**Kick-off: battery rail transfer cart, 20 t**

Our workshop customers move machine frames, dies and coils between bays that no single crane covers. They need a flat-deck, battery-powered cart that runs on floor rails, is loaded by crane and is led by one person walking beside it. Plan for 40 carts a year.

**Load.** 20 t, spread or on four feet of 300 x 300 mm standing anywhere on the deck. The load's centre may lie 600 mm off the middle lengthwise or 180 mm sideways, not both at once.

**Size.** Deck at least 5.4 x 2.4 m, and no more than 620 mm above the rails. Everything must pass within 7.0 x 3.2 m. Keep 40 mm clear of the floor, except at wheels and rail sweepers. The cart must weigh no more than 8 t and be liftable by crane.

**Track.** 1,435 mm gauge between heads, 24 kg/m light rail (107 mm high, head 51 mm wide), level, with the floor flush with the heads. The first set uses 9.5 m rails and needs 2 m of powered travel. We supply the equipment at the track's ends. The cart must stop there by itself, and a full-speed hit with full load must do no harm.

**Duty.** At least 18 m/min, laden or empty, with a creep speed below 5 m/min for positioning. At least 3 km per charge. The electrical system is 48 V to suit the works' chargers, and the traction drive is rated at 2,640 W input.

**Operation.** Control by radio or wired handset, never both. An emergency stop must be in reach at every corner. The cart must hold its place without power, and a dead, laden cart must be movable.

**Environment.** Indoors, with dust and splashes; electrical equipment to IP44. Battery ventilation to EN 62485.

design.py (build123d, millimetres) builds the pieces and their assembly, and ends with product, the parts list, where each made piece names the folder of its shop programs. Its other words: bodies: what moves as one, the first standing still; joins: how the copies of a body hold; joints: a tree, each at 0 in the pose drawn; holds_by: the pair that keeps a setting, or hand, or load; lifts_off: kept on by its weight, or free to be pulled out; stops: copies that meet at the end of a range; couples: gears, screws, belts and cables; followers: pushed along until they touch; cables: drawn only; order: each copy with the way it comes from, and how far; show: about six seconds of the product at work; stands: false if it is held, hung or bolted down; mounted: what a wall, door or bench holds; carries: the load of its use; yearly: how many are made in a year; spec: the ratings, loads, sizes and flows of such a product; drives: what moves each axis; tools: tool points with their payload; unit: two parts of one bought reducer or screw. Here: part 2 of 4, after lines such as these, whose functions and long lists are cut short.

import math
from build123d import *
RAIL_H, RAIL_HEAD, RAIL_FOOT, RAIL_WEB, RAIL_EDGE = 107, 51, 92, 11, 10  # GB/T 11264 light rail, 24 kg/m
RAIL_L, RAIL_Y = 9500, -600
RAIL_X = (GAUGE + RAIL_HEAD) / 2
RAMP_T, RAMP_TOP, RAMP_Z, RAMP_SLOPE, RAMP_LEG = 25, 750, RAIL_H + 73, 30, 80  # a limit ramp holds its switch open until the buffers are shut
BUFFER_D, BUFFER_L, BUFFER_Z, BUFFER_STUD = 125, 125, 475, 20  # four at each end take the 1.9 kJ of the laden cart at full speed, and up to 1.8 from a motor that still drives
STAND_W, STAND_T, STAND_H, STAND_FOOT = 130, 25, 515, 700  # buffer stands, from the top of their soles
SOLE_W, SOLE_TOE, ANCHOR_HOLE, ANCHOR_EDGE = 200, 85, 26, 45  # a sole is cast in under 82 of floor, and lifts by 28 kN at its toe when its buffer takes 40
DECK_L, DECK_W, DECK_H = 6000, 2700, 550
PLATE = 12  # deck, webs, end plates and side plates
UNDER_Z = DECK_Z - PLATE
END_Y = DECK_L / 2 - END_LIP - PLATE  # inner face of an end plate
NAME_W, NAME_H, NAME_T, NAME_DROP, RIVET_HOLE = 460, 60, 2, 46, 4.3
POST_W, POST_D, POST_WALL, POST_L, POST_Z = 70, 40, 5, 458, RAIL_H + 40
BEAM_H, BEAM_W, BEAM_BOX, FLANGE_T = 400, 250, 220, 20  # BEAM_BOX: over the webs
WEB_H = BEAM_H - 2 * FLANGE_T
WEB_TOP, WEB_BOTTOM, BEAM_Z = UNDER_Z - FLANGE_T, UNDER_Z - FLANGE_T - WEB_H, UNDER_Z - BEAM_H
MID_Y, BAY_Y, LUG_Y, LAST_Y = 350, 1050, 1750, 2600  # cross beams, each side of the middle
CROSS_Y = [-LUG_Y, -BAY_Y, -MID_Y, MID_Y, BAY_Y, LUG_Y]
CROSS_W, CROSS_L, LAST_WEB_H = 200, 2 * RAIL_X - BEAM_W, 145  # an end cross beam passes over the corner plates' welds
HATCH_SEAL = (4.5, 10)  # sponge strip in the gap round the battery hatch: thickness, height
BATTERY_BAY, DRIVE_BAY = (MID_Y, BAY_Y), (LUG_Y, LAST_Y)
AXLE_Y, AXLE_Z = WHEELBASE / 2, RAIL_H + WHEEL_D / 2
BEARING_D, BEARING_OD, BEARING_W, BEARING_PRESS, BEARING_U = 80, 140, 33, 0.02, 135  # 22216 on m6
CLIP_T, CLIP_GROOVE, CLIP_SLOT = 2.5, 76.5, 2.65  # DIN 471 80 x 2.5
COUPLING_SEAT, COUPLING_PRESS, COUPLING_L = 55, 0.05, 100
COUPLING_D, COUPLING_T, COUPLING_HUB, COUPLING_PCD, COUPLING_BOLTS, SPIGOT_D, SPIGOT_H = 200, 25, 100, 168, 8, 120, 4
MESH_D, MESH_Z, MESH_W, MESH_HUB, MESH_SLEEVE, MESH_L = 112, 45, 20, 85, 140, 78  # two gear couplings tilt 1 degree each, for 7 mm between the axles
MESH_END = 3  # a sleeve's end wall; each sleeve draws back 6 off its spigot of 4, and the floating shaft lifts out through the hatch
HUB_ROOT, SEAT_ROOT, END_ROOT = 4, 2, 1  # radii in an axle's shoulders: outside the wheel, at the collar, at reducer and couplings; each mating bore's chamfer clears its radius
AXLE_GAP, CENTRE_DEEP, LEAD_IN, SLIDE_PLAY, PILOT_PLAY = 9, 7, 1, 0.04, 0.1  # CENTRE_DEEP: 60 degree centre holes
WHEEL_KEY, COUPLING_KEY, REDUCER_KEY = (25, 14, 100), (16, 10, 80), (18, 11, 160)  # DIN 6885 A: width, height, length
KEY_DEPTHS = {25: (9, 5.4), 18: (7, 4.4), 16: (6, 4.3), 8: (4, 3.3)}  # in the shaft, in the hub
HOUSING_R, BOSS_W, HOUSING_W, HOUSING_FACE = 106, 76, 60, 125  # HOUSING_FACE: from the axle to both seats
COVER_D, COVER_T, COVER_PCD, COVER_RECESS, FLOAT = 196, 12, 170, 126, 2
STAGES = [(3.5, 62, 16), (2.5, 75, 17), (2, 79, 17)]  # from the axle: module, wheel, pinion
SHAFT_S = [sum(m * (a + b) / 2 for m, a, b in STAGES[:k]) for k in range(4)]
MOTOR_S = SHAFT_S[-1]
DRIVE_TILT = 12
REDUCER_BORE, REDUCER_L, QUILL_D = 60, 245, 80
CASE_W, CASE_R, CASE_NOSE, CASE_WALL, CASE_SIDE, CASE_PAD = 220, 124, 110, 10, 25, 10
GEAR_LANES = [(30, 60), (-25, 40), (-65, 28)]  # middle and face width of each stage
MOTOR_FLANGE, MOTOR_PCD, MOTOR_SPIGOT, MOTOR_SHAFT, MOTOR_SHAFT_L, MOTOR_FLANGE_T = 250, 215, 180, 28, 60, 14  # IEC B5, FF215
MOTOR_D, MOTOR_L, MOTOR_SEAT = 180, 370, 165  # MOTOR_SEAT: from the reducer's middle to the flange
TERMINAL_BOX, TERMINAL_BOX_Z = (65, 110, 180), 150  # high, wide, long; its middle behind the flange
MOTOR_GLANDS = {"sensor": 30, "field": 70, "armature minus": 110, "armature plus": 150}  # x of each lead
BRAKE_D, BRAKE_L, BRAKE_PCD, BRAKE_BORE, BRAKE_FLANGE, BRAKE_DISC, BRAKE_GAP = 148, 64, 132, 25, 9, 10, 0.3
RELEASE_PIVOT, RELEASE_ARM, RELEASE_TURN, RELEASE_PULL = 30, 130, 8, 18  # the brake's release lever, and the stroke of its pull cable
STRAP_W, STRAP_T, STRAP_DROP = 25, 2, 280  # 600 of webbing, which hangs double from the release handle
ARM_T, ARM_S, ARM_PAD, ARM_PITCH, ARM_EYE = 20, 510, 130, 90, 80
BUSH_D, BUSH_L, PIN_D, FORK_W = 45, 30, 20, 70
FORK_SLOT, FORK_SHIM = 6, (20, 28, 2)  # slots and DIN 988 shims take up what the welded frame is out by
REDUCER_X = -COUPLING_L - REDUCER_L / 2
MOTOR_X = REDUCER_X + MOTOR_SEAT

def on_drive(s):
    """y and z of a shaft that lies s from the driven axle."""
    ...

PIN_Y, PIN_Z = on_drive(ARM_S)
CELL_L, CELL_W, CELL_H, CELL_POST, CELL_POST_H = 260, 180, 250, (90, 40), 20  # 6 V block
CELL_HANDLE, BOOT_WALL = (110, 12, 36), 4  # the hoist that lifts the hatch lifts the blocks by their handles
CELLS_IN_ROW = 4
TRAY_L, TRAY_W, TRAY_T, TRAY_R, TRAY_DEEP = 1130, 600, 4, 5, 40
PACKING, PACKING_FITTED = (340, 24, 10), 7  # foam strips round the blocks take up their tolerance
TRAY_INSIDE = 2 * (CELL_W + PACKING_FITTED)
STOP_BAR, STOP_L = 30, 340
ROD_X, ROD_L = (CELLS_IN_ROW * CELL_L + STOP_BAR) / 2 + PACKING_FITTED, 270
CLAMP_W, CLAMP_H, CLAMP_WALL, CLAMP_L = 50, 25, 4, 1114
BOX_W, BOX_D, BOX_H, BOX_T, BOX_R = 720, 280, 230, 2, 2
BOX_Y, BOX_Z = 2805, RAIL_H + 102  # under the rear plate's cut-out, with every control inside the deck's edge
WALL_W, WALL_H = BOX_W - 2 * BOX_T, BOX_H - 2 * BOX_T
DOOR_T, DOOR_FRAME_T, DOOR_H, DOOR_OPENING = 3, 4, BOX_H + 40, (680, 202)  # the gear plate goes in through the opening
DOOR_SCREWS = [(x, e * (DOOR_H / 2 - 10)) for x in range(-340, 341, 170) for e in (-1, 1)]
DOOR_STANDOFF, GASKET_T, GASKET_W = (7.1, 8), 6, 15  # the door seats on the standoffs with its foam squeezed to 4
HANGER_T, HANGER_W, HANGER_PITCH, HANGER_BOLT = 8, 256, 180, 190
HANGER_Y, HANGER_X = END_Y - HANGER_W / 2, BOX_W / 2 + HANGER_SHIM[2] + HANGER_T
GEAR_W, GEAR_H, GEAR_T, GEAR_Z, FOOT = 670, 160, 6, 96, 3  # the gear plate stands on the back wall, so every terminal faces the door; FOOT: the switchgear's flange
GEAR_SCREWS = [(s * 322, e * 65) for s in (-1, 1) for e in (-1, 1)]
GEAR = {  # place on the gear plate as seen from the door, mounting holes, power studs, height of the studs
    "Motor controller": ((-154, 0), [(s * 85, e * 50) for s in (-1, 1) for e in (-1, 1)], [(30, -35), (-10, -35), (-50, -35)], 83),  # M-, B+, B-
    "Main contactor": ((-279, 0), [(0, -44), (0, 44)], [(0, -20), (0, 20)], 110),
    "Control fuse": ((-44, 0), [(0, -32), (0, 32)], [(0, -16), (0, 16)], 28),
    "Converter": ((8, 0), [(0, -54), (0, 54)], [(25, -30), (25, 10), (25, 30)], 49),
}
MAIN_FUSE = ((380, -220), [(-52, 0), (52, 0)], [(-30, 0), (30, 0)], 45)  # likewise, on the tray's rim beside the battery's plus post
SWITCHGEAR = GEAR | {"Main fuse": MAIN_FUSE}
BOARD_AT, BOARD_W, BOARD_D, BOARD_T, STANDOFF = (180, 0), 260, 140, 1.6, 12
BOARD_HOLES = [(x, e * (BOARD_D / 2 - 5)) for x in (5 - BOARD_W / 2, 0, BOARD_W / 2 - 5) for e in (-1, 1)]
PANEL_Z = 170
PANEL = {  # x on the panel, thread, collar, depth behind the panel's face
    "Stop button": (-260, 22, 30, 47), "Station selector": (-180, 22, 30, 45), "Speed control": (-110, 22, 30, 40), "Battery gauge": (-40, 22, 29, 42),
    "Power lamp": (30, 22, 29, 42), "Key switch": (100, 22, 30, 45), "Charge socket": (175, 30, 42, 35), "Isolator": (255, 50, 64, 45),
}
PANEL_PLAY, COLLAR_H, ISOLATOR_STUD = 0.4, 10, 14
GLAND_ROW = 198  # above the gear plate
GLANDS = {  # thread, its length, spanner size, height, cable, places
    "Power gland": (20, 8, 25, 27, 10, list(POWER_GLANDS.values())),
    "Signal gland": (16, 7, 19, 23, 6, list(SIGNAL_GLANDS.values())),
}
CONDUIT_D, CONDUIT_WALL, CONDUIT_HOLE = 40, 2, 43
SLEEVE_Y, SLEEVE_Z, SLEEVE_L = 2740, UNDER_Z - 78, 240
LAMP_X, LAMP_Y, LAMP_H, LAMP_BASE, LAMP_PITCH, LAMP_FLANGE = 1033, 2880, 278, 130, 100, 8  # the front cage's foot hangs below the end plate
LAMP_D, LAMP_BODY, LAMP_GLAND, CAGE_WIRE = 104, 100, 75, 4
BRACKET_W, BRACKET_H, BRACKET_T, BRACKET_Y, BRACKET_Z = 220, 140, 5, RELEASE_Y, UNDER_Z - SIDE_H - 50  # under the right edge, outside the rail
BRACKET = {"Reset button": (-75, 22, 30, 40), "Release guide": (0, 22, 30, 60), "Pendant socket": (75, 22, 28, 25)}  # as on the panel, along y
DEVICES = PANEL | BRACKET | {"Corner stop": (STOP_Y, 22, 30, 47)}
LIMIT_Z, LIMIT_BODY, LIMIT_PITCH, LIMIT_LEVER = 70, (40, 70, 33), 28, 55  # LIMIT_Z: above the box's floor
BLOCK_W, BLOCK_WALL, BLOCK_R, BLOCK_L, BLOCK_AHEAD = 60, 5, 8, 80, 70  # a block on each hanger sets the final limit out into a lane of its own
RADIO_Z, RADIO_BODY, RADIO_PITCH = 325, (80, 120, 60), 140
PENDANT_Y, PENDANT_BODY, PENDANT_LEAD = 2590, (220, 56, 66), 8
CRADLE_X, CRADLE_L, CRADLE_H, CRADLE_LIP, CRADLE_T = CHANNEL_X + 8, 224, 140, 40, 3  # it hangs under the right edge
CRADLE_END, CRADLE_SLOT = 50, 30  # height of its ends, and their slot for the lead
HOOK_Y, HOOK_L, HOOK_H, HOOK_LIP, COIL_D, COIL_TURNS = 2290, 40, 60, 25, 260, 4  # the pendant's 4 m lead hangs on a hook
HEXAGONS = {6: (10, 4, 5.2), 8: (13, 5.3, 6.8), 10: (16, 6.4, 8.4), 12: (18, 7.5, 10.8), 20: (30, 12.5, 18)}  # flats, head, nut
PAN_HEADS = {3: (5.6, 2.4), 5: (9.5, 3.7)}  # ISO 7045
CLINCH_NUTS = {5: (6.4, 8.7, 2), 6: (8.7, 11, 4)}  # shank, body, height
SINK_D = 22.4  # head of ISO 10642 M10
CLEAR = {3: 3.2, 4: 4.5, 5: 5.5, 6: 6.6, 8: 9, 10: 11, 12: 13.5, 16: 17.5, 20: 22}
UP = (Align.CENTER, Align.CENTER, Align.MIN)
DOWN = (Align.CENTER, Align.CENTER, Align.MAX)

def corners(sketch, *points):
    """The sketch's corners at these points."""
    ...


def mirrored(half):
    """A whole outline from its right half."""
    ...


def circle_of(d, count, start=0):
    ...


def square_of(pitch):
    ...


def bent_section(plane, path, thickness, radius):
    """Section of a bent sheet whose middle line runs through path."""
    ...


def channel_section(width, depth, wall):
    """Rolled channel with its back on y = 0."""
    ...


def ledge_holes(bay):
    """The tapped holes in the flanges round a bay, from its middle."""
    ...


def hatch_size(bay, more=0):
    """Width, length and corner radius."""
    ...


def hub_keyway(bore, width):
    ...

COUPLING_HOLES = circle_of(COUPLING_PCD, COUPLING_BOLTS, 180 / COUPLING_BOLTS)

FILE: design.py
# ================================================================ torque arm
def make_torque_arm():
    """Origin: the motor's axis; x is s."""
    eye = (ARM_S - MOTOR_S, 0)
    with BuildPart() as arm:
        with BuildSketch():
            lean = math.asin((ARM_EYE - ARM_PAD + ARM_PITCH) / 2 / math.hypot(eye[0] - ARM_PITCH / 2, ARM_PITCH / 2))
            slope = math.atan2(ARM_PITCH / 2, eye[0] - ARM_PITCH / 2) - lean
            pad = (ARM_PAD - ARM_PITCH) / 2
            root = (ARM_PITCH / 2 + pad * math.sin(slope), ARM_PITCH / 2 + pad * math.cos(slope))
            tip = (eye[0] + ARM_EYE / 2 * math.sin(slope), ARM_EYE / 2 * math.cos(slope))
            RectangleRounded(ARM_PAD, ARM_PAD, pad)
            Polygon((root[0], -root[1]), (tip[0], -tip[1]), tip, root, align=None)
            with Locations(eye):
                Circle(ARM_EYE / 2)
                Circle(BUSH_D / 2, mode=Mode.SUBTRACT)
            with Locations(*square_of(ARM_PITCH)):
                Circle(CLEAR[12] / 2, mode=Mode.SUBTRACT)
        extrude(amount=ARM_T / 2, both=True)
        chamfer(arm.faces().sort_by(Axis.Z)[0].inner_wires().sort_by(Axis.X)[-1].edges(), LEAD_IN)
    return arm.part


def make_arm_fork():
    """Origin: the pin; its foot is welded to the cross beam's web."""
    with BuildPart() as fork:
        with BuildSketch():
            Rectangle(PIN_Y - LUG_Y - PLATE / 2, FORK_W, align=(Align.MAX, Align.CENTER))
            Circle(FORK_W / 2)
            SlotCenterToCenter(FORK_SLOT, PIN_D + 0.6, rotation=-DRIVE_TILT, mode=Mode.SUBTRACT)
        extrude(amount=PLATE / 2, both=True)
    return fork.part


# ================================================================ battery tray
TRAY_WALL, TRAY_RIM = (TRAY_INSIDE + TRAY_T) / 2, TRAY_DEEP - TRAY_T / 2
TRAY_FOLD = (Plane.YZ, mirrored([(-TRAY_W / 2, TRAY_RIM), (-TRAY_WALL, TRAY_RIM), (-TRAY_WALL, -TRAY_T / 2)]), TRAY_T, TRAY_R)
FUSE_FEET = [(MAIN_FUSE[0][0] + x, MAIN_FUSE[0][1] + y) for x, y in MAIN_FUSE[1]]


def make_battery_tray():
    """Origin: the middle of its floor's top."""
    with BuildPart() as tray:
        extrude(bent_section(*TRAY_FOLD), amount=TRAY_L / 2, both=True)
        with Locations(*ledge_holes(BATTERY_BAY)):
            Hole(CLEAR[10] / 2)
        with Locations(*FUSE_FEET):
            Hole(CLINCH_NUTS[5][0] / 2)
        with GridLocations(CELL_L, 0, CELLS_IN_ROW - 1, 1):
            Hole(10)  # drains
    return tray.part


def make_tray_stop():
    with BuildPart() as stop:
        Box(STOP_BAR, STOP_L, STOP_BAR, align=UP)
        Hole(10 / 2)  # M10 for the tie rod
    return stop.part


def make_battery_packing():
    """Origin: the face that is glued to the tray or to a stop."""
    with BuildPart() as strip:
        Box(*PACKING, align=UP)
    return strip.part


def make_battery_clamp():
    with BuildPart() as clamp:
        extrude(channel_section(CLAMP_W, CLAMP_H, CLAMP_WALL), amount=CLAMP_L / 2, both=True)
        with Locations(Plane.XZ):
            with GridLocations(0, 2 * ROD_X, 1, 2):
                Hole(CLEAR[10] / 2)
    return clamp.part


# ================================================================ control box and brackets
HANGER_BOLTS = [(e * HANGER_PITCH / 2, HANGER_BOLT) for e in (-1, 1)]
LIMIT_HOLES = [(s * LIMIT_PITCH / 2, s * LIMIT_PITCH) for s in (-1, 1)]
LIMIT_SCREWS = [(x, LIMIT_Z + y) for x, y in LIMIT_HOLES]
RADIO_SCREWS = [(0, RADIO_Z + e * RADIO_PITCH / 2) for e in (-1, 1)]
SHELL_SIDE = (BOX_W - BOX_T) / 2
SHELL_FOLD = (Plane.XZ, mirrored([(-SHELL_SIDE, WALL_H), (-SHELL_SIDE, -BOX_T / 2)]), BOX_T, BOX_R)


def make_box_shell():
    """Floor and sides."""
    with BuildPart() as shell:
        extrude(bent_section(*SHELL_FOLD), amount=BOX_D / 2, both=True)
        with Locations(Plane.YZ):
            with Locations(*[(HANGER_Y - BOX_Y + y, z) for y, z in HANGER_BOLTS]):
                Hole(CLINCH_NUTS[6][0] / 2)
    return shell.part


def make_box_roof():
    with BuildPart() as roof:
        Box(BOX_W, BOX_D, BOX_T, align=UP)
    return roof.part


def make_gland_wall():
    with BuildPart() as wall:
        with BuildSketch() as outline:
            Rectangle(WALL_W, WALL_H, align=(Align.CENTER, Align.MIN))
            fillet(outline.vertices().group_by(Axis.Y)[0], BOX_R)
            for d, *sizes, places in GLANDS.values():
                with Locations(*[(x, GLAND_ROW) for x in places]):
                    Circle((d + PANEL_PLAY) / 2, mode=Mode.SUBTRACT)
            with Locations(*[(x, GEAR_Z + y) for x, y in GEAR_SCREWS]):
                Circle(CLINCH_NUTS[6][0] / 2, mode=Mode.SUBTRACT)
        extrude(amount=BOX_T / 2, both=True)
    return wall.part


def make_door_frame():
    """Its rims stand out above and below the box, so that no screw hole leads inside."""
    with BuildPart() as plate:
        with BuildSketch():
            RectangleRounded(BOX_W, DOOR_H, 5)
            RectangleRounded(*DOOR_OPENING, 5, mode=Mode.SUBTRACT)
            with Locations(*DOOR_SCREWS):
                Circle(DOOR_STANDOFF[0] / 2, mode=Mode.SUBTRACT)
        extrude(amount=-DOOR_FRAME_T)
    return plate.part


def make_control_panel():
    """The box's door. Origin: the middle of its inside."""
    with BuildPart() as door:
        with BuildSketch():
            RectangleRounded(BOX_W, DOOR_H, 5)
            for x, d, collar, deep in PANEL.values():
                with Locations((x, PANEL_Z - WALL_H / 2)):
                    Circle((d + PANEL_PLAY) / 2, mode=Mode.SUBTRACT)
            with Locations(*DOOR_SCREWS):
                Circle(CLEAR[5] / 2, mode=Mode.SUBTRACT)
        extrude(amount=-DOOR_T)
    return door.part


def make_door_gasket():
    """Origin: the face that is glued to the door."""
    with BuildPart() as gasket:
        with BuildSketch():
            RectangleRounded(*[size + 2 * GASKET_W for size in DOOR_OPENING], GASKET_W)
            RectangleRounded(*DOOR_OPENING, 5, mode=Mode.SUBTRACT)
        extrude(amount=GASKET_T)
    return gasket.part


GEAR_FEET = [(x + dx, y + dy) for (x, y), holes, studs, high in GEAR.values() for dx, dy in holes]
BOARD_FEET = [(BOARD_AT[0] + x, BOARD_AT[1] + y) for x, y in BOARD_HOLES]
GEAR_TAPS = {5: GEAR_FEET, 3: BOARD_FEET}


def make_gear_plate():
    """Carries the switchgear, and spreads the controller's heat."""
    with BuildPart() as plate:
        with BuildSketch():
            RectangleRounded(GEAR_W, GEAR_H, 6)
            with Locations(*GEAR_SCREWS):
                Circle(CLEAR[6] / 2, mode=Mode.SUBTRACT)
            for d, places in GEAR_TAPS.items():
                with Locations(*places):
                    Circle(d / 2, mode=Mode.SUBTRACT)
        extrude(amount=GEAR_T)
    return plate.part


def make_relay_board():
    with BuildPart() as board:
        with BuildSketch():
            Rectangle(BOARD_W, BOARD_D)
            with Locations(*BOARD_HOLES):
                Circle(CLEAR[3] / 2, mode=Mode.SUBTRACT)
        extrude(amount=BOARD_T)
    return board.part


def make_box_hanger():
    """Carries the box, two limit switches and the radio. Origin: level with the box's floor."""
    with BuildPart() as hanger:
        with BuildSketch() as outline:
            with Locations((0, -BOX_T)):
                Rectangle(HANGER_W, UNDER_Z - BOX_Z + BOX_T, align=(Align.CENTER, Align.MIN))
            chamfer(outline.vertices().group_by(Axis.Y)[0], 50)
            with Locations(*HANGER_BOLTS):
                Circle(CLEAR[6] / 2, mode=Mode.SUBTRACT)
            with Locations(*LIMIT_SCREWS, *RADIO_SCREWS):
                Circle(5 / 2, mode=Mode.SUBTRACT)
        extrude(amount=HANGER_T / 2, both=True)
    return hanger.part


def make_switch_block():
    """Square tube, tapped M5 for a final limit. Origin: its middle; y is up."""
    with BuildPart() as block:
        with BuildSketch(Plane.XZ):
            RectangleRounded(BLOCK_W, BLOCK_W, BLOCK_R)
            RectangleRounded(BLOCK_W - 2 * BLOCK_WALL, BLOCK_W - 2 * BLOCK_WALL, BLOCK_R - BLOCK_WALL, mode=Mode.SUBTRACT)
        extrude(amount=BLOCK_L / 2, both=True)
        with Locations(*[(x, y, BLOCK_W / 2) for x, y in LIMIT_HOLES]):
            Cylinder(5 / 2, BLOCK_WALL, align=DOWN, mode=Mode.SUBTRACT)
    return block.part


def make_lamp_pad():
    with BuildPart() as pad:
        with BuildSketch():
            RectangleRounded(LAMP_BASE, LAMP_BASE, 10)
            with Locations(*square_of(LAMP_PITCH)):
                Circle(8 / 2, mode=Mode.SUBTRACT)
        extrude(amount=-PLATE)
    return pad.part


def make_side_bracket():
    """Carries the reset button, the brake's release handle and the pendant's socket, where the operator stands clear of the cart's path. Origin: its face, at the handle."""
    with BuildPart() as bracket:
        with BuildSketch():
            with Locations((0, -BRACKET_H / 4)):
                RectangleRounded(BRACKET_W, BRACKET_H, 6, align=(Align.CENTER, Align.MIN))
            for x, d, collar, deep in BRACKET.values():
                with Locations((x, 0)):
                    Circle((d + PANEL_PLAY) / 2, mode=Mode.SUBTRACT)
        extrude(amount=-BRACKET_T)
    return bracket.part


CRADLE_W = PENDANT_BODY[1] + 2 * CRADLE_T + 1


def trough_fold(back, lip):
    near, far = CRADLE_T / 2, CRADLE_W - CRADLE_T / 2
    return Plane.YZ, [(near, back), (near, -near), (far, -near), (far, lip)], CRADLE_T, CRADLE_T


CRADLE_FOLD, HOOK_FOLD = trough_fold(CRADLE_H, CRADLE_LIP), trough_fold(HOOK_H, HOOK_LIP)


def make_pendant_cradle():
    """Origin: its back, level with its floor."""
    with BuildPart() as cradle:
        extrude(bent_section(*CRADLE_FOLD), amount=CRADLE_L / 2, both=True)
    return cradle.part


def make_cradle_end():
    """Closes the cradle, and is slotted for the pendant's lead. Origin: as the cradle's."""
    with BuildPart() as end:
        with BuildSketch() as outline:
            with Locations((0, -CRADLE_T)):
                RectangleRounded(CRADLE_W, CRADLE_END + CRADLE_T, 2 * CRADLE_T, align=Align.MIN)
            with Locations((CRADLE_W / 2, CRADLE_END)):
                SlotCenterToCenter(2 * CRADLE_END - PENDANT_BODY[2], CRADLE_SLOT, rotation=90, mode=Mode.SUBTRACT)
            fillet(corners(outline, *[((CRADLE_W + s * CRADLE_SLOT) / 2, CRADLE_END) for s in (-1, 1)]), 2 * CRADLE_T)
        extrude(amount=CRADLE_T / 2, both=True)
    return end.part


def make_lead_hook():
    """Origin: its back, level with its floor."""
    with BuildPart() as hook:
        extrude(bent_section(*HOOK_FOLD), amount=HOOK_L / 2, both=True)
    return hook.part


# ================================================================ ends of the track
def make_limit_ramp():
    """Solid plate on edge, which swings a limit switch's lever through 40 degrees. Its legs are cast into the floor."""
    foot = RAMP_TOP / 2 + (RAMP_Z - RAIL_H) / math.tan(math.radians(RAMP_SLOPE))
    crest, arch = (RAMP_TOP / 2, RAMP_Z), (foot - RAMP_LEG, RAIL_H - 2 * RAMP_T)
    with BuildPart() as ramp:
        with BuildSketch() as outline:
            Polygon(*mirrored([arch, (arch[0], 0), (foot, 0), (foot, RAIL_H), crest]), align=None)
            fillet(corners(outline, *mirrored([crest, arch])), RAMP_T)
        extrude(amount=RAMP_T / 2, both=True)
    return ramp.part


def make_buffer_plate():
    """The face of a buffer stand, tapped M16. Origin: the middle of its foot."""
    with BuildPart() as plate:
        with BuildSketch() as outline:
            Rectangle(STAND_W, STAND_H, align=(Align.CENTER, Align.MIN))
            fillet(outline.vertices().group_by(Axis.Y)[-1], STAND_T)
            with Locations((0, BUFFER_Z - STAND_T)):
                Circle(16 / 2, mode=Mode.SUBTRACT)
        extrude(amount=STAND_T / 2, both=True)
    return plate.part


def make_buffer_gusset():
    top = STAND_H - STAND_T
    with BuildPart() as gusset:
        with BuildSketch():
            Polygon((0, 0), (STAND_FOOT, 0), (STAND_FOOT, RAIL_H - STAND_T), (2 * STAND_T, top), (0, top), align=None)
        extrude(amount=STAND_T / 2, both=True)
    return gusset.part


def make_buffer_sole():
    """The base plate of a buffer stand. Origin: the middle of its underside."""
    # its holes go over four M24 bolts, cast 300 deep in the rails' foundation; they are left out with that foundation
    length = STAND_T + STAND_FOOT + 2 * SOLE_TOE
    with BuildPart() as sole:
        with BuildSketch():
            RectangleRounded(SOLE_W, length, STAND_T)
            with GridLocations(SOLE_W - 2 * ANCHOR_EDGE, length - 2 * ANCHOR_EDGE, 2, 2):
                Circle(ANCHOR_HOLE / 2, mode=Mode.SUBTRACT)
        extrude(amount=STAND_T)
    return sole.part


# ================================================================ bought: track, bearings, seals
def make_rail():
    with BuildPart() as rail:
        with BuildSketch(Plane.XZ) as section:
            head = [(RAIL_HEAD / 2, RAIL_H - 24), (RAIL_HEAD / 2, RAIL_H)]
            web = [(RAIL_WEB / 2, 17), (RAIL_WEB / 2, RAIL_H - 31)]
            Polygon(*mirrored([(RAIL_FOOT / 2, 0), (RAIL_FOOT / 2, 8), *web, *head]), align=None)
            fillet(corners(section, *mirrored(head[1:])), RAIL_EDGE)
            fillet(corners(section, *mirrored(web)), 6)
        extrude(amount=RAIL_L / 2, both=True)
    return rail.part


def make_buffer():
    """Origin: the face that bears on its stand."""
    with BuildPart() as buffer:
        Cylinder(BUFFER_D / 2, BUFFER_L, align=UP)
        fillet(buffer.edges().group_by(Axis.Z)[-1], 12)
        Cylinder(16 / 2, BUFFER_STUD, align=DOWN)
    return buffer.part


def make_hatch_seal():
    """Origin: the hatch's underside."""
    with BuildPart() as seal:
        with BuildSketch():
            RectangleRounded(*hatch_size(BATTERY_BAY, HATCH_SEAL[0]))
            RectangleRounded(*hatch_size(BATTERY_BAY), mode=Mode.SUBTRACT)
        extrude(amount=HATCH_SEAL[1])
    return seal.part


RACE_R, RING_R = 64, 48.5  # the bearing's spherical raceway, and its inner ring


def make_bearing_outer():
    with BuildPart() as ring:
        Cylinder(BEARING_OD / 2, BEARING_W)
        chamfer(ring.edges().filter_by(GeomType.CIRCLE), LEAD_IN)
        Sphere(RACE_R, mode=Mode.SUBTRACT)
    return ring.part


def make_bearing_inner():
    """Inner ring, with each row of barrel rollers as one band."""
    with BuildPart() as ring:
        with BuildSketch(Plane.XZ):
            with Locations((RACE_R - 8, -BEARING_W / 4 + 0.5), (RACE_R - 8, BEARING_W / 4 - 0.5)):
                Rectangle(18, BEARING_W / 2 - 4)
            Circle(RACE_R - 0.05, mode=Mode.INTERSECT)
            with Locations((BEARING_D / 2, 0)):
                Rectangle(RING_R - BEARING_D / 2, BEARING_W, align=(Align.MIN, Align.CENTER))
        revolve(axis=Axis.Z)
        chamfer(ring.edges().filter_by(GeomType.CIRCLE).filter_by(lambda e: abs(e.radius - BEARING_D / 2) < 0.01), SEAT_ROOT)
    return ring.part


def make_seal(shaft, seat, width):
    """The air side lies on z = 0."""
    r, h = shaft / 2, (seat - shaft) / 2
    ring = [(0.93, 0), (1, 0.1), (1, 0.9), (0.93, 1), (0.76, 1), (0.72, 0.95), (0.72, 0.28)]
    lip = [(0.3, 0.28), (0.25, 0.42), (0.36, 0.6), (0.36, 0.88), (0.23, 0.95), (0, 0.72), (0.2, 0.28), (0.22, 0)]
    with BuildPart() as seal:
        with BuildSketch(Plane.XZ):
            Polygon(*[(r + a * h, b * width) for a, b in ring], *[(r + a * width, b * width) for a, b in lip], align=None)
        revolve(axis=Axis.Z)
    return seal.part


def make_circlip():
    with BuildPart() as clip:
        with BuildSketch():
            with Locations((0, 1.5)):
                Circle(CLIP_GROOVE / 2 + 5.9)
            with Locations((0, -CLIP_GROOVE / 2 - 3)):
                RectangleRounded(21.3, 10, 2)
            Circle(CLIP_GROOVE / 2, mode=Mode.SUBTRACT)
            Rectangle(9.3, CLIP_GROOVE, align=(Align.CENTER, Align.MAX), mode=Mode.SUBTRACT)
            with Locations((-7.6, -CLIP_GROOVE / 2 - 4.5), (7.6, -CLIP_GROOVE / 2 - 4.5)):
                Circle(1.5, mode=Mode.SUBTRACT)
        extrude(amount=CLIP_T)
    return clip.part


def make_key(width, height, length):
    """It lies along z, and stands on x = 0."""
    with BuildPart() as key:
        with BuildSketch(Plane.YZ):
            SlotOverall(length, width, rotation=90)
        extrude(amount=height)
    return key.part


GREASE_NIPPLE_D = 8  # thread, major diameter
GREASE_NIPPLE_DEEP = 5.5  # length of the thread
GREASE_NIPPLE_AF = 9  # hexagon, across flats
GREASE_NIPPLE_BODY = 3  # height of the hexagon
GREASE_NIPPLE_ANGLE = 0  # the head's lean from the thread's axis
GREASE_NIPPLE_Z = 3  # height at which the head's axis leaves the thread's
GREASE_NIPPLE_OUT = 0  # along the head's axis to its foot
GREASE_NIPPLE_HEAD = 6.5  # diameter of the head's bead, which the coupler grips


def make_grease_nipple_nipple():
    lean = math.radians(GREASE_NIPPLE_ANGLE)
    along = (math.sin(lean), 0, math.cos(lean))
    with BuildPart() as nipple:
        Cylinder(GREASE_NIPPLE_D / 2, GREASE_NIPPLE_DEEP, align=(Align.CENTER, Align.CENTER, Align.MAX))
        chamfer(nipple.edges().group_by(Axis.Z)[0], 0.6)
        with BuildSketch():
            RegularPolygon(GREASE_NIPPLE_AF / 2, 6, major_radius=False, rotation=30)  # a flat faces +x
        extrude(amount=GREASE_NIPPLE_BODY)
        with BuildSketch(Plane(origin=(0, 0, GREASE_NIPPLE_Z), x_dir=(along[2], 0, -along[0]), z_dir=(0, -1, 0))):  # half the head
            f = GREASE_NIPPLE_OUT
            Polygon((0, 0), (3, 0), (3, f), (2.45, f + 1.4), (2.45, f + 2.8), (GREASE_NIPPLE_HEAD / 2, f + 3.8), (GREASE_NIPPLE_HEAD / 2, f + 4.9), (1.6, f + 7.5), (0, f + 7.5), align=None)
        revolve(axis=Axis((0, 0, GREASE_NIPPLE_Z), along))
        with Locations(Plane(origin=(0, 0, GREASE_NIPPLE_Z), x_dir=(along[2], 0, -along[0]), z_dir=along).offset(GREASE_NIPPLE_OUT + 7.5)):
            Cylinder(1, 1, mode=Mode.SUBTRACT)
            with Locations((0, 0, -0.9)):
                Sphere(0.9)  # the ball that closes it
        with Locations((0, 0, -GREASE_NIPPLE_DEEP)):
            Cylinder(1.25, GREASE_NIPPLE_DEEP + GREASE_NIPPLE_Z, align=(Align.CENTER, Align.CENTER, Align.MIN), mode=Mode.SUBTRACT)
    return nipple.part


# ================================================================ bought: drive
LAY_D, INPUT_D, UNIT_PLAY = 36, 50, 0.05  # journals in the reducer, whose own bearings are not drawn
PAD_Z = -CASE_W / 2 - CASE_PAD


def case_outline(inset):
    slope = math.asin((CASE_R - CASE_NOSE) / MOTOR_S)
    big, small = [(s + r * math.sin(slope), r * math.cos(slope)) for s, r in ((0, CASE_R - inset), (MOTOR_S, CASE_NOSE - inset))]
    with BuildSketch() as outline:
        with BuildLine():
            ThreePointArc(big, (inset - CASE_R, 0), (big[0], -big[1]))
            Line((big[0], -big[1]), (small[0], -small[1]))
            ThreePointArc((small[0], -small[1]), (MOTOR_S + CASE_NOSE - inset, 0), small)
            Line(small, big)
        make_face()
    return outline.sketch


def make_reducer_case():
    """Origin: the middle of the hollow output; x is s, and the motor sits toward +z."""
    with BuildPart() as case:
        extrude(case_outline(0), amount=CASE_W / 2, both=True)
        fillet(case.edges().group_by(Axis.Z)[0] + case.edges().group_by(Axis.Z)[-1], 12)
        Cylinder(QUILL_D / 2 + 28, CASE_W + 2 * CASE_PAD)
        with Locations(*[(s, 0) for s in SHAFT_S[1:3]]):
            Cylinder(LAY_D, CASE_W + CASE_PAD)  # bearing caps
        with Locations((MOTOR_S, 0, PAD_Z)):
            Box(ARM_PAD, ARM_PAD, CASE_PAD + 12, align=UP)
        with Locations((MOTOR_S, 0, MOTOR_SEAT)):
            Cylinder(MOTOR_FLANGE / 2, 20, align=DOWN)
            Cylinder(MOTOR_SPIGOT / 2 - 5, MOTOR_SEAT - CASE_W / 2 + 12, align=DOWN)
            Cylinder(MOTOR_SPIGOT / 2, 5, align=DOWN, mode=Mode.SUBTRACT)
            with Locations(*circle_of(MOTOR_PCD, 4, 45 + DRIVE_TILT)):
                Cylinder(12 / 2, 20, align=DOWN, mode=Mode.SUBTRACT)
        with Locations(Plane((MOTOR_S / 2, -CASE_NOSE, 0), z_dir=(0, -1, 0))):
            Cylinder(14, 22, align=UP)  # filler with breather
        extrude(case_outline(CASE_WALL), amount=CASE_W / 2 - CASE_SIDE, both=True, mode=Mode.SUBTRACT)
        Hole(QUILL_D / 2 + UNIT_PLAY)
        with Locations(*[(s, 0) for s in SHAFT_S[1:3]]):
            Cylinder(LAY_D / 2 + UNIT_PLAY, CASE_W - 10 + 2 * UNIT_PLAY, mode=Mode.SUBTRACT)
        with Locations((MOTOR_S, 0, 5 - CASE_W / 2 - UNIT_PLAY)):
            Cylinder(LAY_D / 2 + UNIT_PLAY, CASE_SIDE, align=UP, mode=Mode.SUBTRACT)
        with Locations((MOTOR_S, 0)):
            Cylinder(INPUT_D / 2 + UNIT_PLAY, MOTOR_SEAT, align=UP, mode=Mode.SUBTRACT)
        with Locations(*[(MOTOR_S + x, y, PAD_Z) for x, y in square_of(ARM_PITCH)]):
            Cylinder(12 / 2, 26, align=UP, mode=Mode.SUBTRACT)
    return case.part


def gear_blank(stage, pinion):
    """A gear of the reducer, drawn at its pitch circle."""
    (module, *teeth), (middle, width) = STAGES[stage], GEAR_LANES[stage]
    with BuildPart() as gear:
        with Locations((0, 0, middle)):
            Cylinder(module * teeth[pinion] / 2 - 0.2, width)
    return gear.part


def make_reducer_output():
    with BuildPart() as quill:
        Cylinder(QUILL_D / 2, REDUCER_L)
        Cylinder(QUILL_D / 2 + 2, CASE_W - 2 * CASE_SIDE - 2 * UNIT_PLAY)
        add(gear_blank(0, False))
        Hole(REDUCER_BORE / 2)
        chamfer(quill.edges().filter_by(GeomType.CIRCLE).group_by(SortBy.RADIUS)[0], LEAD_IN)
        extrude(hub_keyway(REDUCER_BORE, REDUCER_KEY[0]), amount=REDUCER_L, both=True, mode=Mode.SUBTRACT)
    return quill.part

def make_lay_shaft(stage):
    with BuildPart() as shaft:
        Cylinder(LAY_D / 2, CASE_W - 10)
        add(gear_blank(stage, True))
        add(gear_blank(stage + 1, False))
    return shaft.part


def make_reducer_input():
    mouth = MOTOR_SEAT - 6
    with BuildPart() as shaft:
        with BuildSketch(Plane.XZ):
            Polygon((0, 5 - CASE_W / 2), (LAY_D / 2, 5 - CASE_W / 2), (LAY_D / 2, CASE_SIDE - CASE_W / 2), (14, CASE_SIDE - CASE_W / 2), (14, 70), (INPUT_D / 2 + 3, 70),
                    (INPUT_D / 2 + 3, CASE_W / 2 - CASE_SIDE - UNIT_PLAY), (INPUT_D / 2, CASE_W / 2 - CASE_SIDE - UNIT_PLAY), (INPUT_D / 2, mouth), (0, mouth), align=None)
        revolve(axis=Axis.Z)
        add(gear_blank(2, True))
        with BuildSketch(Plane.XY.offset(mouth)):
            Circle(MOTOR_SHAFT / 2)
            add(hub_keyway(MOTOR_SHAFT, 8))
        extrude(amount=-MOTOR_SHAFT_L, mode=Mode.SUBTRACT)
    return shaft.part


def make_coupling_hub():
    """Its crowned teeth are drawn at their pitch sphere. Origin: the sleeve's joint face."""
    with BuildPart() as hub:
        with BuildSketch(Plane.XZ) as section:
            with Locations((0, MESH_Z)):
                Rectangle(MESH_D, MESH_W, align=(Align.MIN, Align.CENTER))
                Circle(MESH_D / 2, mode=Mode.INTERSECT)
            with Locations((0, AXLE_GAP)):
                Rectangle(MESH_HUB / 2, COUPLING_L - AXLE_GAP, align=Align.MIN)
                Rectangle(COUPLING_SEAT / 2, COUPLING_L, align=Align.MIN, mode=Mode.SUBTRACT)
            chamfer(corners(section, (COUPLING_SEAT / 2, COUPLING_L)), LEAD_IN)
        revolve(axis=Axis.Z)
        extrude(hub_keyway(COUPLING_SEAT, COUPLING_KEY[0]), amount=COUPLING_L, mode=Mode.SUBTRACT)
    return hub.part


def make_coupling_sleeve():
    """With its spigot, its flange tapped M12, and the lip that keeps its grease in. Origin: the joint face."""
    pilot, rim, barrel, teeth, lip = (SPIGOT_D - PILOT_PLAY) / 2, COUPLING_D / 2, MESH_SLEEVE / 2, MESH_D / 2 + UNIT_PLAY, MESH_HUB / 2 + 0.5
    with BuildPart() as sleeve:
        with BuildSketch(Plane.XZ) as section:
            Polygon((0, -SPIGOT_H), (pilot, -SPIGOT_H), (pilot, 0), (rim, 0), (rim, COUPLING_T), (barrel, COUPLING_T), (barrel, MESH_L), (lip, MESH_L), (lip, MESH_L - 10),
                    (teeth, MESH_L - 10), (teeth, MESH_END), (0, MESH_END), align=None)
            chamfer(corners(section, (pilot, -SPIGOT_H), (rim, 0), (rim, COUPLING_T), (barrel, MESH_L)), LEAD_IN)
        revolve(axis=Axis.Z)
        with Locations(*COUPLING_HOLES):
            Hole(12 / 2)
    return sleeve.part


MOTOR_GLAND_Y, MOTOR_GLAND_Z = TERMINAL_BOX[1] / 2 + 22, MOTOR_D / 2 + TERMINAL_BOX[0] / 2 - 5
BRAKE_SCREWS = circle_of(BRAKE_PCD, 3, 180)


def make_motor_frame():
    """Origin: the flange's face; the frame runs along z, and x is up."""
    high, wide, long = TERMINAL_BOX
    with BuildPart() as frame:
        Cylinder(MOTOR_FLANGE / 2, MOTOR_FLANGE_T, align=UP)
        Cylinder(MOTOR_SPIGOT / 2 - 0.02, 4, align=DOWN)
        Cylinder(MOTOR_D / 2, MOTOR_L, align=UP)
        chamfer(frame.edges().group_by(Axis.Z)[-1], 6)
        with Locations((0, 0, MOTOR_L - 65)):
            Cylinder(MOTOR_D / 2 + 2, 60)  # band over the brushes
        with Locations((MOTOR_GLAND_Z, 0, TERMINAL_BOX_Z)):
            Box(high, wide, long)
            with Locations((high / 2, 0, 0)):
                Box(6, wide + 6, long + 6)
        with Locations(*[Plane((MOTOR_GLAND_Z, -MOTOR_GLAND_Y, x - MOTOR_X), z_dir=(0, 1, 0)) for x in MOTOR_GLANDS.values()]):
            Cylinder(13, 24, align=UP)
            Cylinder(5.5, 20, align=UP, mode=Mode.SUBTRACT)
        with BuildSketch(Plane.XY.offset(30)):
            Circle(MOTOR_D / 2 - 12)
        extrude(amount=MOTOR_L - 60, mode=Mode.SUBTRACT)
        with BuildSketch(Plane.XY.offset(70)):
            with PolarLocations(MOTOR_D / 2 - 18, 4):
                Rectangle(24, 56)  # field poles
            Circle(MOTOR_D / 2 - 11, mode=Mode.INTERSECT)
            Circle(59, mode=Mode.SUBTRACT)
        extrude(amount=170)
        Hole(15 + UNIT_PLAY)
        with Locations(*circle_of(MOTOR_PCD, 4, 45)):
            Cylinder(14.5 / 2, MOTOR_FLANGE_T, align=UP, mode=Mode.SUBTRACT)
        with Locations(*[(x, y, MOTOR_L) for x, y in BRAKE_SCREWS]):
            Cylinder(6 / 2, 16, align=DOWN, mode=Mode.SUBTRACT)
    return frame.part


def make_motor_armature():
    """With its commutator, and the key at each end."""
    with BuildPart() as armature:
        steps = [(MOTOR_SHAFT - 0.02, -MOTOR_SHAFT_L, -4), (30, -4, MOTOR_L), (38, 30 + UNIT_PLAY, MOTOR_L - 30 - UNIT_PLAY), (104, 45, 265), (116, 70, 240), (80, 275, 330),
                 (BRAKE_BORE - 0.02, MOTOR_L, MOTOR_L + 40)]
        for d, start, end in steps:
            with Locations((0, 0, start)):
                Cylinder(d / 2, end - start, align=UP)
        for d, middle, length in ((MOTOR_SHAFT, -MOTOR_SHAFT_L / 2 - 2, 50), (BRAKE_BORE, MOTOR_L + 22, 25)):
            with Locations((d / 2 - KEY_DEPTHS[8][0], 0, middle)):
                add(make_key(8, 7, length))
    return armature.part


BRAKE_LEAD_Z, YOKE_R, YOKE_W, YOKE_PIN = 52, BRAKE_D / 2 + 3, 14, 8


def make_brake_body():
    """Flange, armature plate, coil, and the anchor for the pull cable's sheath. Origin: the motor's rear face; x is up."""
    with BuildPart() as body:
        Cylinder(BRAKE_D / 2, BRAKE_L, align=UP)
        chamfer(body.edges().group_by(Axis.Z)[-1], 1.5)
        with Locations((0, 0, BRAKE_FLANGE)):
            Cylinder(BRAKE_D / 2, BRAKE_DISC + 2 * BRAKE_GAP, align=UP, mode=Mode.SUBTRACT)
            with Locations(*BRAKE_SCREWS):
                Cylinder(5.5, BRAKE_DISC + 1, align=UP)
        with BuildSketch(Plane.XY.offset(BRAKE_L)):
            SlotCenterPoint((RELEASE_ARM / 2, 0), (RELEASE_ARM, 0), 24)
            with Locations((RELEASE_ARM, 0)):
                Circle(3.2, mode=Mode.SUBTRACT)
        extrude(amount=-6)
        with Locations(*[Plane((0, s * BRAKE_D / 2, RELEASE_PIVOT), z_dir=(0, s, 0)) for s in (-1, 1)]):
            Cylinder(YOKE_PIN / 2 + UNIT_PLAY, YOKE_PIN + UNIT_PLAY, align=DOWN, mode=Mode.SUBTRACT)
        with Locations(Plane((0, -BRAKE_D / 2 - 12, BRAKE_LEAD_Z), z_dir=(0, 1, 0))):
            Cylinder(8, 16, align=UP)
            Cylinder(3.2, 10, align=UP, mode=Mode.SUBTRACT)
        Hole(21.5)
        with Locations(*BRAKE_SCREWS):
            Hole(6.4 / 2)
    return body.part


def make_release_lever():
    """The yoke that draws the armature plate off the disc; the brake's springs return it."""
    with BuildPart() as lever:
        with BuildSketch(Plane.XY.offset(RELEASE_PIVOT)):
            Circle(YOKE_R + 5)
            with Locations((-YOKE_PIN, 0)):
                Rectangle(BRAKE_D, 2 * BRAKE_D, align=(Align.MIN, Align.CENTER), mode=Mode.INTERSECT)
            Rectangle(RELEASE_ARM + 10, 14, align=(Align.MIN, Align.CENTER))
            Circle(YOKE_R, mode=Mode.SUBTRACT)
        extrude(amount=YOKE_W / 2, both=True)
        with Locations(*[Plane((0, s * (BRAKE_D / 2 - YOKE_PIN), RELEASE_PIVOT), z_dir=(0, s, 0)) for s in (-1, 1)]):
            Cylinder(YOKE_PIN / 2, YOKE_PIN + 5, align=UP)
    return lever.part


def make_release_guide():
    """The bush of the brake's pull cable. Origin: the bracket's face."""
    x, d, collar, deep = DEVICES["Release guide"]
    with BuildPart() as guide:
        Cylinder(collar / 2, COLLAR_H, align=UP)
        Cylinder(d / 2, deep, align=DOWN)
        with Locations((0, 0, COLLAR_H)):
            Cylinder(5 + UNIT_PLAY, deep, align=DOWN, mode=Mode.SUBTRACT)
        Hole(3.2)
    return guide.part


def make_release_handle():
    """Held out, it lets a dead cart be towed with its load on; let go, it springs back and drops the brake."""
    deep, neck = DEVICES["Release guide"][3], 28
    with BuildPart() as handle:
        with Locations((0, 0, COLLAR_H - deep + UNIT_PLAY)):
            Cylinder(5, deep + neck, align=UP)
        with BuildSketch(Plane.XY.offset(COLLAR_H + neck)):
            SlotOverall(70, 16)
        extrude(amount=14)
        fillet(handle.edges().group_by(Axis.Z)[-1], 4)
    return handle.part


def make_release_strap():
    """Holds the handle out from a walking person's hand. Drawn with both its eyes on the handle's neck, as it hangs between tows."""
    with BuildPart() as strap:
        with BuildSketch(Plane.XY.offset(COLLAR_H + 1.5)):
            with Locations((0, -STRAP_DROP / 2)):
                SlotCenterToCenter(STRAP_DROP, 10 + 2 * STRAP_T, rotation=90)
                SlotCenterToCenter(STRAP_DROP, 10, rotation=90, mode=Mode.SUBTRACT)
        extrude(amount=STRAP_W)
    return strap.part


def make_brake_disc():
    with BuildPart() as disc:
        with Locations((0, 0, BRAKE_FLANGE + BRAKE_GAP)):
            Cylinder(BRAKE_PCD / 2 - 6.5, BRAKE_DISC, align=UP)
            Cylinder(21, 25, align=UP)
        Hole(BRAKE_BORE / 2)
        extrude(hub_keyway(BRAKE_BORE, 8), amount=BRAKE_L, mode=Mode.SUBTRACT)
    return disc.part


def make_rubber_bush():
    with BuildPart() as bush:
        Cylinder(BUSH_D / 2 + 0.02, ARM_T + 4)
        Cylinder(PIN_D / 2 + 4, BUSH_L)
        Hole(PIN_D / 2 + 0.05)
    return bush.part


# ================================================================ bought: electrics
def make_battery():
    with BuildPart() as block:
        with BuildSketch():
            RectangleRounded(CELL_L, CELL_W, 8)
        extrude(amount=CELL_H)
        chamfer(block.edges().group_by(Axis.Z)[0], 6)
        with Locations(*[(s * CELL_POST[0], CELL_POST[1], CELL_H) for s in (-1, 1)]):
            Cylinder(10, CELL_POST_H, align=UP)
        with Locations((0, CELL_POST[1], CELL_H)):
            with GridLocations(45, 0, 3, 1):
                Cylinder(12, 4, align=UP)  # valve caps
        with Locations((0, 0, CELL_H)):
            long, wide, high = CELL_HANDLE
            Box(long, wide, high, align=UP)
            Box(long - 2 * wide, wide, high - wide, align=UP, mode=Mode.SUBTRACT)
    return block.part


def make_post_boot():
    """Covers a battery's post and the lug on it."""
    with BuildPart() as boot:
        Cylinder(10 + BOOT_WALL, CELL_POST_H + BOOT_WALL, align=UP)
        fillet(boot.edges().group_by(Axis.Z)[-1], BOOT_WALL)
        Cylinder(9.8, CELL_POST_H, align=UP, mode=Mode.SUBTRACT)
        Hole(5.2)
    return boot.part


def gear_base(name, width, depth):
    """The mounting flange of a piece of switchgear."""
    with BuildSketch() as base:
        RectangleRounded(width, depth, 5)
        with Locations(*SWITCHGEAR[name][1]):
            Circle(CLEAR[5] / 2, mode=Mode.SUBTRACT)
    return base.sketch


def gear_studs(name, d, length):
    with BuildPart() as studs:
        with Locations(*[(x, y, SWITCHGEAR[name][3]) for x, y in SWITCHGEAR[name][2]]):
            Cylinder(d / 2, length, align=DOWN)
    return studs.part


CONTROLLER_PLUGS = {"signal": (50, 40, 73), "field": (50, 0, 73)}


def make_motor_controller():
    with BuildPart() as controller:
        extrude(gear_base("Motor controller", 190, 130), amount=FOOT)
        Box(150, 126, 65, align=UP)
        chamfer(controller.edges().group_by(Axis.Z)[-1], 6)
        with Locations((-25, 25, 65)):
            with GridLocations(10, 0, 8, 1):
                Box(3, 50, 10, align=UP)  # fins
        with Locations(*CONTROLLER_PLUGS.values()):
            Box(30, 24, 8, align=DOWN)
        add(gear_studs("Motor controller", 16, 18))
    return controller.part


def make_main_contactor():
    with BuildPart() as contactor:
        extrude(gear_base("Main contactor", 50, 100), amount=FOOT)
        Cylinder(23, 60, align=UP)
        with Locations((0, 0, 60)):
            Box(50, 62, 34, align=UP)
        chamfer(contactor.edges().group_by(Axis.Z)[-1], 4)
        add(gear_studs("Main contactor", 14, 16))
    return contactor.part


def make_fuse(name, width, length, covered=False):
    """A fuse link in its holder."""
    (first, last), high = SWITCHGEAR[name][2:]
    pitch, way = math.dist(first, last), -1 if last[0] else 1  # it lies along x or y
    with BuildPart() as fuse:
        extrude(gear_base(name, *(width, length)[::way]), amount=FOOT)
        Box(*(width, pitch + width / 2)[::way], high / 2, align=UP)
        with Locations((0, 0, high / 2)):
            Box(*(width * 0.6, pitch / 2)[::way], high / 4, align=UP)
        add(gear_studs(name, width * 0.4, high / 2))
        if covered:
            Box(*(width, pitch + width / 2 + 4)[::way], high + 6, align=UP)
            with Locations(*[(x, y, high) for x, y in (first, last)]):
                Cylinder(5.5, 6, align=UP, mode=Mode.SUBTRACT)
    return fuse.part


def make_converter():
    with BuildPart() as converter:
        extrude(gear_base("Converter", 75, 122), amount=FOOT)
        Box(75, 92, 39, align=UP)
        with Locations((-15, 0, 39)):
            with GridLocations(0, 10, 1, 9):
                Box(45, 5, 6, align=DOWN, mode=Mode.SUBTRACT)  # fins
        add(gear_studs("Converter", 14, 10))
    return converter.part


def make_panel_body(name, moves=True):
    """The fixed part of a panel device. Origin: the panel's face, which looks toward +z."""
    x, d, collar, deep = DEVICES[name]
    with BuildPart() as body:
        Cylinder(collar / 2, COLLAR_H, align=UP)
        fillet(body.edges().group_by(Axis.Z)[-1], 1.5)
        Cylinder(d / 2, deep - 8, align=DOWN)
        with Locations((0, 0, 8 - deep)):
            if name == "Isolator":
                Cylinder(d / 2 - 1, 14, align=DOWN)  # shroud over the studs
                with Locations(*[(s * ISOLATOR_STUD, 0, -8) for s in (-1, 1)]):
                    Cylinder(7, 6, align=DOWN, mode=Mode.SUBTRACT)
            else:
                Box(14, 12, 8, align=DOWN)  # terminals
        if moves:
            with Locations((0, 0, COLLAR_H)):
                Cylinder(9.1, 12, align=DOWN, mode=Mode.SUBTRACT)
            Cylinder(10.1, 3.2, align=UP, mode=Mode.SUBTRACT)  # groove for the collar of a grip
    return body.part


def make_panel_nut(d):
    with BuildPart() as nut:
        with BuildSketch():
            RegularPolygon(d / 2 + 3, 6, major_radius=False)
            Circle(d / 2, mode=Mode.SUBTRACT)
        extrude(amount=-5)
    return nut.part


def make_mushroom():
    with BuildPart() as head:
        with Locations((0, 0, 39)):
            Cylinder(20, 19, align=DOWN)
        fillet(head.edges().group_by(Axis.Z)[-1], 9)
        with Locations((0, 0, COLLAR_H - 7)):
            Cylinder(9, 20, align=UP)
    return head.part


def make_button_cap():
    with BuildPart() as cap:
        with Locations((0, 0, COLLAR_H - 8)):
            Cylinder(9, 12, align=UP)
    return cap.part


def make_grip(width, length, height):
    """Key, knob or handle on the stem of a panel device."""
    with BuildPart() as grip:
        with Locations((0, 0, COLLAR_H - 11.9)):
            Cylinder(9, 13, align=UP)
        with Locations((0, 0, 0.1)):
            Cylinder(10, 3, align=UP)
        with BuildSketch(Plane.XY.offset(COLLAR_H + 1)):
            RectangleRounded(width, length, 0.45 * width)
        extrude(amount=height)
    return grip.part


PLUG_L = 55


def make_pendant_plug():
    with BuildPart() as plug:
        with BuildSketch(Plane.XZ):
            Polygon((0, -1.9), (9, -1.9), (9, COLLAR_H), (14, COLLAR_H), (14, 24), (11, 24), (11, 42), (7, PLUG_L), (4.2, PLUG_L), (4.2, 42), (0, 42), align=None)
        revolve(axis=Axis.Z)
    return plug.part


def make_gland(name):
    """With its sealing ring, and drawn tight on its cable."""
    d, length, flats, high, cable, places = GLANDS[name]
    with BuildPart() as gland:
        with BuildSketch():
            RegularPolygon(flats / 2, 6, major_radius=False)
        extrude(amount=high - 8)
        with Locations((0, 0, high - 8)):
            Cone(flats / 2 - 0.5, cable / 2 + 3, 8, align=UP)
        Cylinder(d / 2, length, align=DOWN)
        Hole(cable / 2 + 0.2)
    return gland.part


def make_conduit_bush():
    """Origin: the tube's end, which it covers. Its three barbs are 0.8 over the bore, and are drawn as fitted."""
    bore = CONDUIT_D / 2 - CONDUIT_WALL
    with BuildPart() as bush:
        Cylinder(CONDUIT_D / 2, 4, align=UP)
        Cylinder(bore - 0.6, 14, align=DOWN)
        with Locations(*[(0, 0, -z) for z in (2, 6, 10)]):
            Cylinder(bore + 0.02, 2, align=DOWN)
        Hole(bore - CONDUIT_WALL)
        fillet(bush.edges().group_by(Axis.Z)[-1], 1.8)
    return bush.part


LAMP_GLAND_Z = SLEEVE_Z - UNDER_Z + PLATE


def make_alarm_base():
    """It hangs from z = 0; the gland points to +y."""
    with BuildPart() as base:
        with BuildSketch():
            RectangleRounded(LAMP_BASE, LAMP_BASE, 10)
            with Locations(*square_of(LAMP_PITCH)):
                Circle(CLEAR[8] / 2, mode=Mode.SUBTRACT)
        extrude(amount=-LAMP_FLANGE)
        Cylinder(LAMP_D / 2, LAMP_BODY, align=DOWN)
        with Locations(Plane((0, LAMP_GLAND, LAMP_GLAND_Z), z_dir=(0, -1, 0))):
            Cylinder(12, 30, align=UP)
            Cylinder(3.2, 20, align=UP, mode=Mode.SUBTRACT)
        with Locations((0, -LAMP_D / 2, -LAMP_BODY / 2)):
            with GridLocations(8, 0, 5, 1):
                Box(3, 14, 40, mode=Mode.SUBTRACT)  # slots for the sounder
    return base.part


def make_alarm_lens():
    with BuildPart() as lens:
        with Locations((0, 0, -LAMP_BODY)):
            Cylinder(LAMP_D / 2 - 10, LAMP_H - LAMP_BODY - 30, align=DOWN)
        fillet(lens.edges().group_by(Axis.Z)[0], 36)
    return lens.part


def make_alarm_cage():
    r, foot, shoulder = LAMP_D / 2 - CAGE_WIRE / 2, 16, 56 - LAMP_H
    with BuildPart() as cage:
        with BuildSketch(Plane.XZ):
            with Locations((r, -LAMP_BODY - 50), (r, shoulder + 20), (foot, CAGE_WIRE / 2 - LAMP_H)):
                Rectangle(CAGE_WIRE + 1, CAGE_WIRE)
        revolve(axis=Axis.Z)
        for turn in range(0, 360, 60):
            path = [(r, -LAMP_BODY), (r, shoulder), (foot, CAGE_WIRE / 2 - LAMP_H)]
            extrude(bent_section(Plane.XZ.rotated((0, 0, turn)), path, CAGE_WIRE - 1, 40), amount=CAGE_WIRE / 2, both=True)
    return cage.part


LIMIT_PIVOT = -LIMIT_BODY[1] / 2 - 12


def make_limit_body():
    """Origin: the middle of its back; y is up."""
    wide, high, deep = LIMIT_BODY
    with BuildPart() as body:
        Box(wide, high, deep, align=UP)
        with Locations((0, LIMIT_PIVOT, 0)):
            Box(30, 26, deep, align=UP)
        with Locations(Plane((0, high / 2 + 15, deep / 2), z_dir=(0, -1, 0))):
            Cylinder(10, 15, align=UP)
            Cylinder(3.2, 12, align=UP, mode=Mode.SUBTRACT)
        with Locations(*LIMIT_HOLES):
            Hole(CLEAR[5] / 2)
        with Locations((0, LIMIT_PIVOT, deep)):
            Cylinder(4.05, 15, align=DOWN, mode=Mode.SUBTRACT)
    return body.part


def make_limit_lever():
    deep = LIMIT_BODY[2]
    with BuildPart() as lever:
        with Locations((0, LIMIT_PIVOT, deep - 14.9)):
            Cylinder(4, 20, align=UP)
        with BuildSketch(Plane.XY.offset(deep + 1)):
            with Locations((0, LIMIT_PIVOT - LIMIT_LEVER / 2)):
                SlotCenterToCenter(LIMIT_LEVER, 14, rotation=90)
        extrude(amount=6)
        with Locations((0, LIMIT_PIVOT - LIMIT_LEVER, deep + 7)):
            Cylinder(10, 8, align=UP)  # roller
    return lever.part


RADIO_GLAND = (20, -RADIO_BODY[1] / 2 - 15, 42)


def make_radio_receiver():
    """Origin: the middle of its back; y is up."""
    wide, high, deep = RADIO_BODY
    with BuildPart() as radio:
        Box(wide, high, deep, align=UP)
        fillet(radio.edges().filter_by(Axis.Z), 8)
        with BuildSketch():
            SlotCenterToCenter(RADIO_PITCH, 20, rotation=90)
            with GridLocations(0, RADIO_PITCH, 1, 2):
                Circle(CLEAR[5] / 2, mode=Mode.SUBTRACT)
        extrude(amount=FOOT)
        with Locations(Plane(RADIO_GLAND, z_dir=(0, 1, 0))):
            Cylinder(10, 15, align=UP)
            Cylinder(3.2, 12, align=UP, mode=Mode.SUBTRACT)
        with Locations(Plane((-25, -high / 2, 48), z_dir=(0, -1, 0))):
            Cylinder(4, 110, align=UP)  # aerial
    return radio.part


def make_pendant():
    """Stop button, and two-step forward and reverse keys. It lies on z = 0, with its keys up and its cable toward +x."""
    long, deep, high = PENDANT_BODY
    with BuildPart() as pendant:
        Box(long, deep, high, align=UP)
        fillet(pendant.edges().filter_by(Axis.X), 8)
        with Locations(Plane((long / 2, 0, high / 2), z_dir=(1, 0, 0))):
            Cone(14, 8, 40, align=UP)
            with Locations((0, 0, 40)):
                Cylinder(4.2, 15, align=DOWN, mode=Mode.SUBTRACT)
        with Locations((0, 0, high)):
            with GridLocations(45, 0, 2, 1):
                Cylinder(12, 6, align=UP)
            with Locations((70, 0, 0)):
                Cylinder(17, 20, align=UP)
    return pendant.part


# ================================================================ bought: fasteners
def make_bolt(d, length):
    flats, head, nut = HEXAGONS[d]
    with BuildPart() as bolt:
        with BuildSketch():
            RegularPolygon(flats / 2, 6, major_radius=False)
        extrude(amount=head)
        Cylinder(d / 2, length, align=DOWN)
    return bolt.part


def make_nut(d, insert=0):
    flats, head, high = HEXAGONS[d]
    with BuildPart() as nut:
        with BuildSketch():
            RegularPolygon(flats / 2, 6, major_radius=False)
        extrude(amount=high)
        Cylinder(0.46 * flats, high + insert, align=UP)
        Hole(d / 2)
    return nut.part


def make_washer(bore, outside, thickness):
    with BuildPart() as washer:
        Cylinder(outside / 2, thickness, align=UP)
        Hole(bore / 2)
    return washer.part


def make_pan_screw(d, length):
    head, high = PAN_HEADS[d]
    with BuildPart() as screw:
        Cylinder(head / 2, high, align=UP)
        chamfer(screw.edges().group_by(Axis.Z)[-1], high / 2)
        Cylinder(d / 2, length, align=DOWN)
    return screw.part


def make_socket_screw(d, length, countersunk=False):
    with BuildPart() as screw:
        Cylinder(d / 2, length, align=DOWN)
        if countersunk:
            Cone(d / 2, SINK_D / 2, (SINK_D - d) / 2, align=DOWN)
        else:
            Cylinder(HEXAGONS[d][0] / 2, d, align=UP)
        with BuildSketch(Plane.XY.offset(0 if countersunk else d)):
            RegularPolygon((6 if countersunk else round(d * 5 / 6)) / 2, 6, major_radius=False)
        extrude(amount=-3.5, mode=Mode.SUBTRACT)
    return screw.part


def make_set_screw(d, length):
    with BuildPart() as screw:
        Cylinder(d / 2, length, align=DOWN)
        with BuildSketch():
            RegularPolygon(d / 4, 6, major_radius=False)
        extrude(amount=-0.39 * length, mode=Mode.SUBTRACT)
    return screw.part


def make_tie_rod():
    with BuildPart() as rod:
        Cylinder(10 / 2, ROD_L, align=DOWN)
    return rod.part


def make_rivet():
    with BuildPart() as rivet:
        with BuildSketch(Plane.XZ):
            with BuildLine():
                grip = PLATE + NAME_T
                ThreePointArc((0, 2.4), (2.1, 1.8), (3.5, 0))
                Polyline((3.5, 0), (2, 0), (2, -grip), (3.5, -grip))
                ThreePointArc((3.5, -grip), (2.1, -grip - 1.8), (0, -grip - 2.4))
                Line((0, -grip - 2.4), (0, 2.4))
            make_face()
        revolve(axis=Axis.Z)
    return rivet.part


def make_clinch_nut(d):
    shank, body, high = CLINCH_NUTS[d]
    with BuildPart() as nut:
        Cylinder(body / 2, high, align=UP)
        Cylinder(shank / 2, 0.9, align=DOWN)
        Hole(d / 2)
    return nut.part


def make_standoff():
    with BuildPart() as standoff:
        with BuildSketch():
            RegularPolygon(5.5 / 2, 6, major_radius=False)
        extrude(amount=STANDOFF)
        Cylinder(3 / 2, 5, align=DOWN)
        with Locations((0, 0, STANDOFF)):
            Cylinder(3 / 2, 7, align=DOWN, mode=Mode.SUBTRACT)
    return standoff.part


# ================================================================ places
BOTH = (-1, 1)  # sides: left and right; ends: front and rear; about a wheel or beam: inner and outer
CORNERS = [(s, e) for e in BOTH for s in BOTH]
PAIRS = [(s, e, b) for s, e in CORNERS for b in BOTH]
ACROSS, ALONG, FLIP = Rot(90, 0, 0), Location(Plane.YZ), Rot(180, 0, 0)  # a plate stands across the cart, or along it


def frame(origin, x, z):
    return Location(Plane(origin, x_dir=x, z_dir=z))


def turn(way):
    return Rot(0, 0, 90 - 90 * way)


def at_corner(s, e, u=0):
    return Pos(s * (RAIL_X + u), e * AXLE_Y, AXLE_Z) * turn(e)


def on_axle(s, e, z=0):
    return frame((s * z, e * AXLE_Y, AXLE_Z), (0, 0, 1), (s, 0, 0))


def on_hub(s, e, u, way=1):
    return on_axle(s, e, RAIL_X + u) * Rot(90 - 90 * way, 0, 0)


def key_in(place, key, seat, middle):
    return place * Pos(seat / 2 - KEY_DEPTHS[key[0]][0], 0, middle)


def in_drive(s, x=REDUCER_X):
    return frame((x, *on_drive(s)), (0, 0, 1), (1, 0, 0))


def one(place):
    return {(): place}


def spread(places, *steps):
    """Each step, taken from each place."""
    return {(*key, k): place * step for key, place in places.items() for k, step in enumerate(steps)}


def points(spots, z=0, way=1):
    return [Pos(x, y, z) * Rot(90 - 90 * way, 0, 0) for x, y in spots]


ALL_CROSS = [-LAST_Y, *CROSS_Y, LAST_Y]
LEDGES = {(y, 1): way for bay in (BATTERY_BAY, DRIVE_BAY) for y, way in zip(bay, (1, -1))} | {(y, -1): way for y, way in zip(BATTERY_BAY, (1, -1))}
END_FLANGES = {(e * LAST_Y, -1): -e for e in BOTH}
FLANGES = {(y, b): Pos(0, y, WEB_TOP + FLANGE_T / 2 if b > 0 else WEB_TOP - (WEB_H if y in CROSS_Y else LAST_WEB_H) - FLANGE_T / 2) for y in ALL_CROSS for b in BOTH}
DECK_PLATES = {"Front deck": (-DECK_L / 2, -LUG_Y), "Long deck": (-LUG_Y, -MID_Y), "Middle deck": (-MID_Y, MID_Y), "Battery deck": (MID_Y, LUG_Y), "Drive deck": (LUG_Y, DECK_L / 2)}
HATCHES = {"Battery hatch": BATTERY_BAY, "Drive hatch": DRIVE_BAY}
COVER_U = BOSS_W / 2 + COVER_T
HOUSINGS = {(s, e, b): at_corner(s, e, b * BEARING_U) * ALONG for s, e, b in PAIRS}
FAR_COVERS = {(s, e, b): on_hub(s, e, b * (BEARING_U + COVER_U), -b) for s, e, b in PAIRS}
WHEEL_COVERS = {(s, e, b): on_hub(s, e, b * (BEARING_U - COVER_U), b) for s, e, b in PAIRS}
POSTS = {(s, e): Pos(s * RAIL_X, e * (END_Y + PLATE + POST_D), POST_Z) * turn(-e) for s, e in CORNERS}
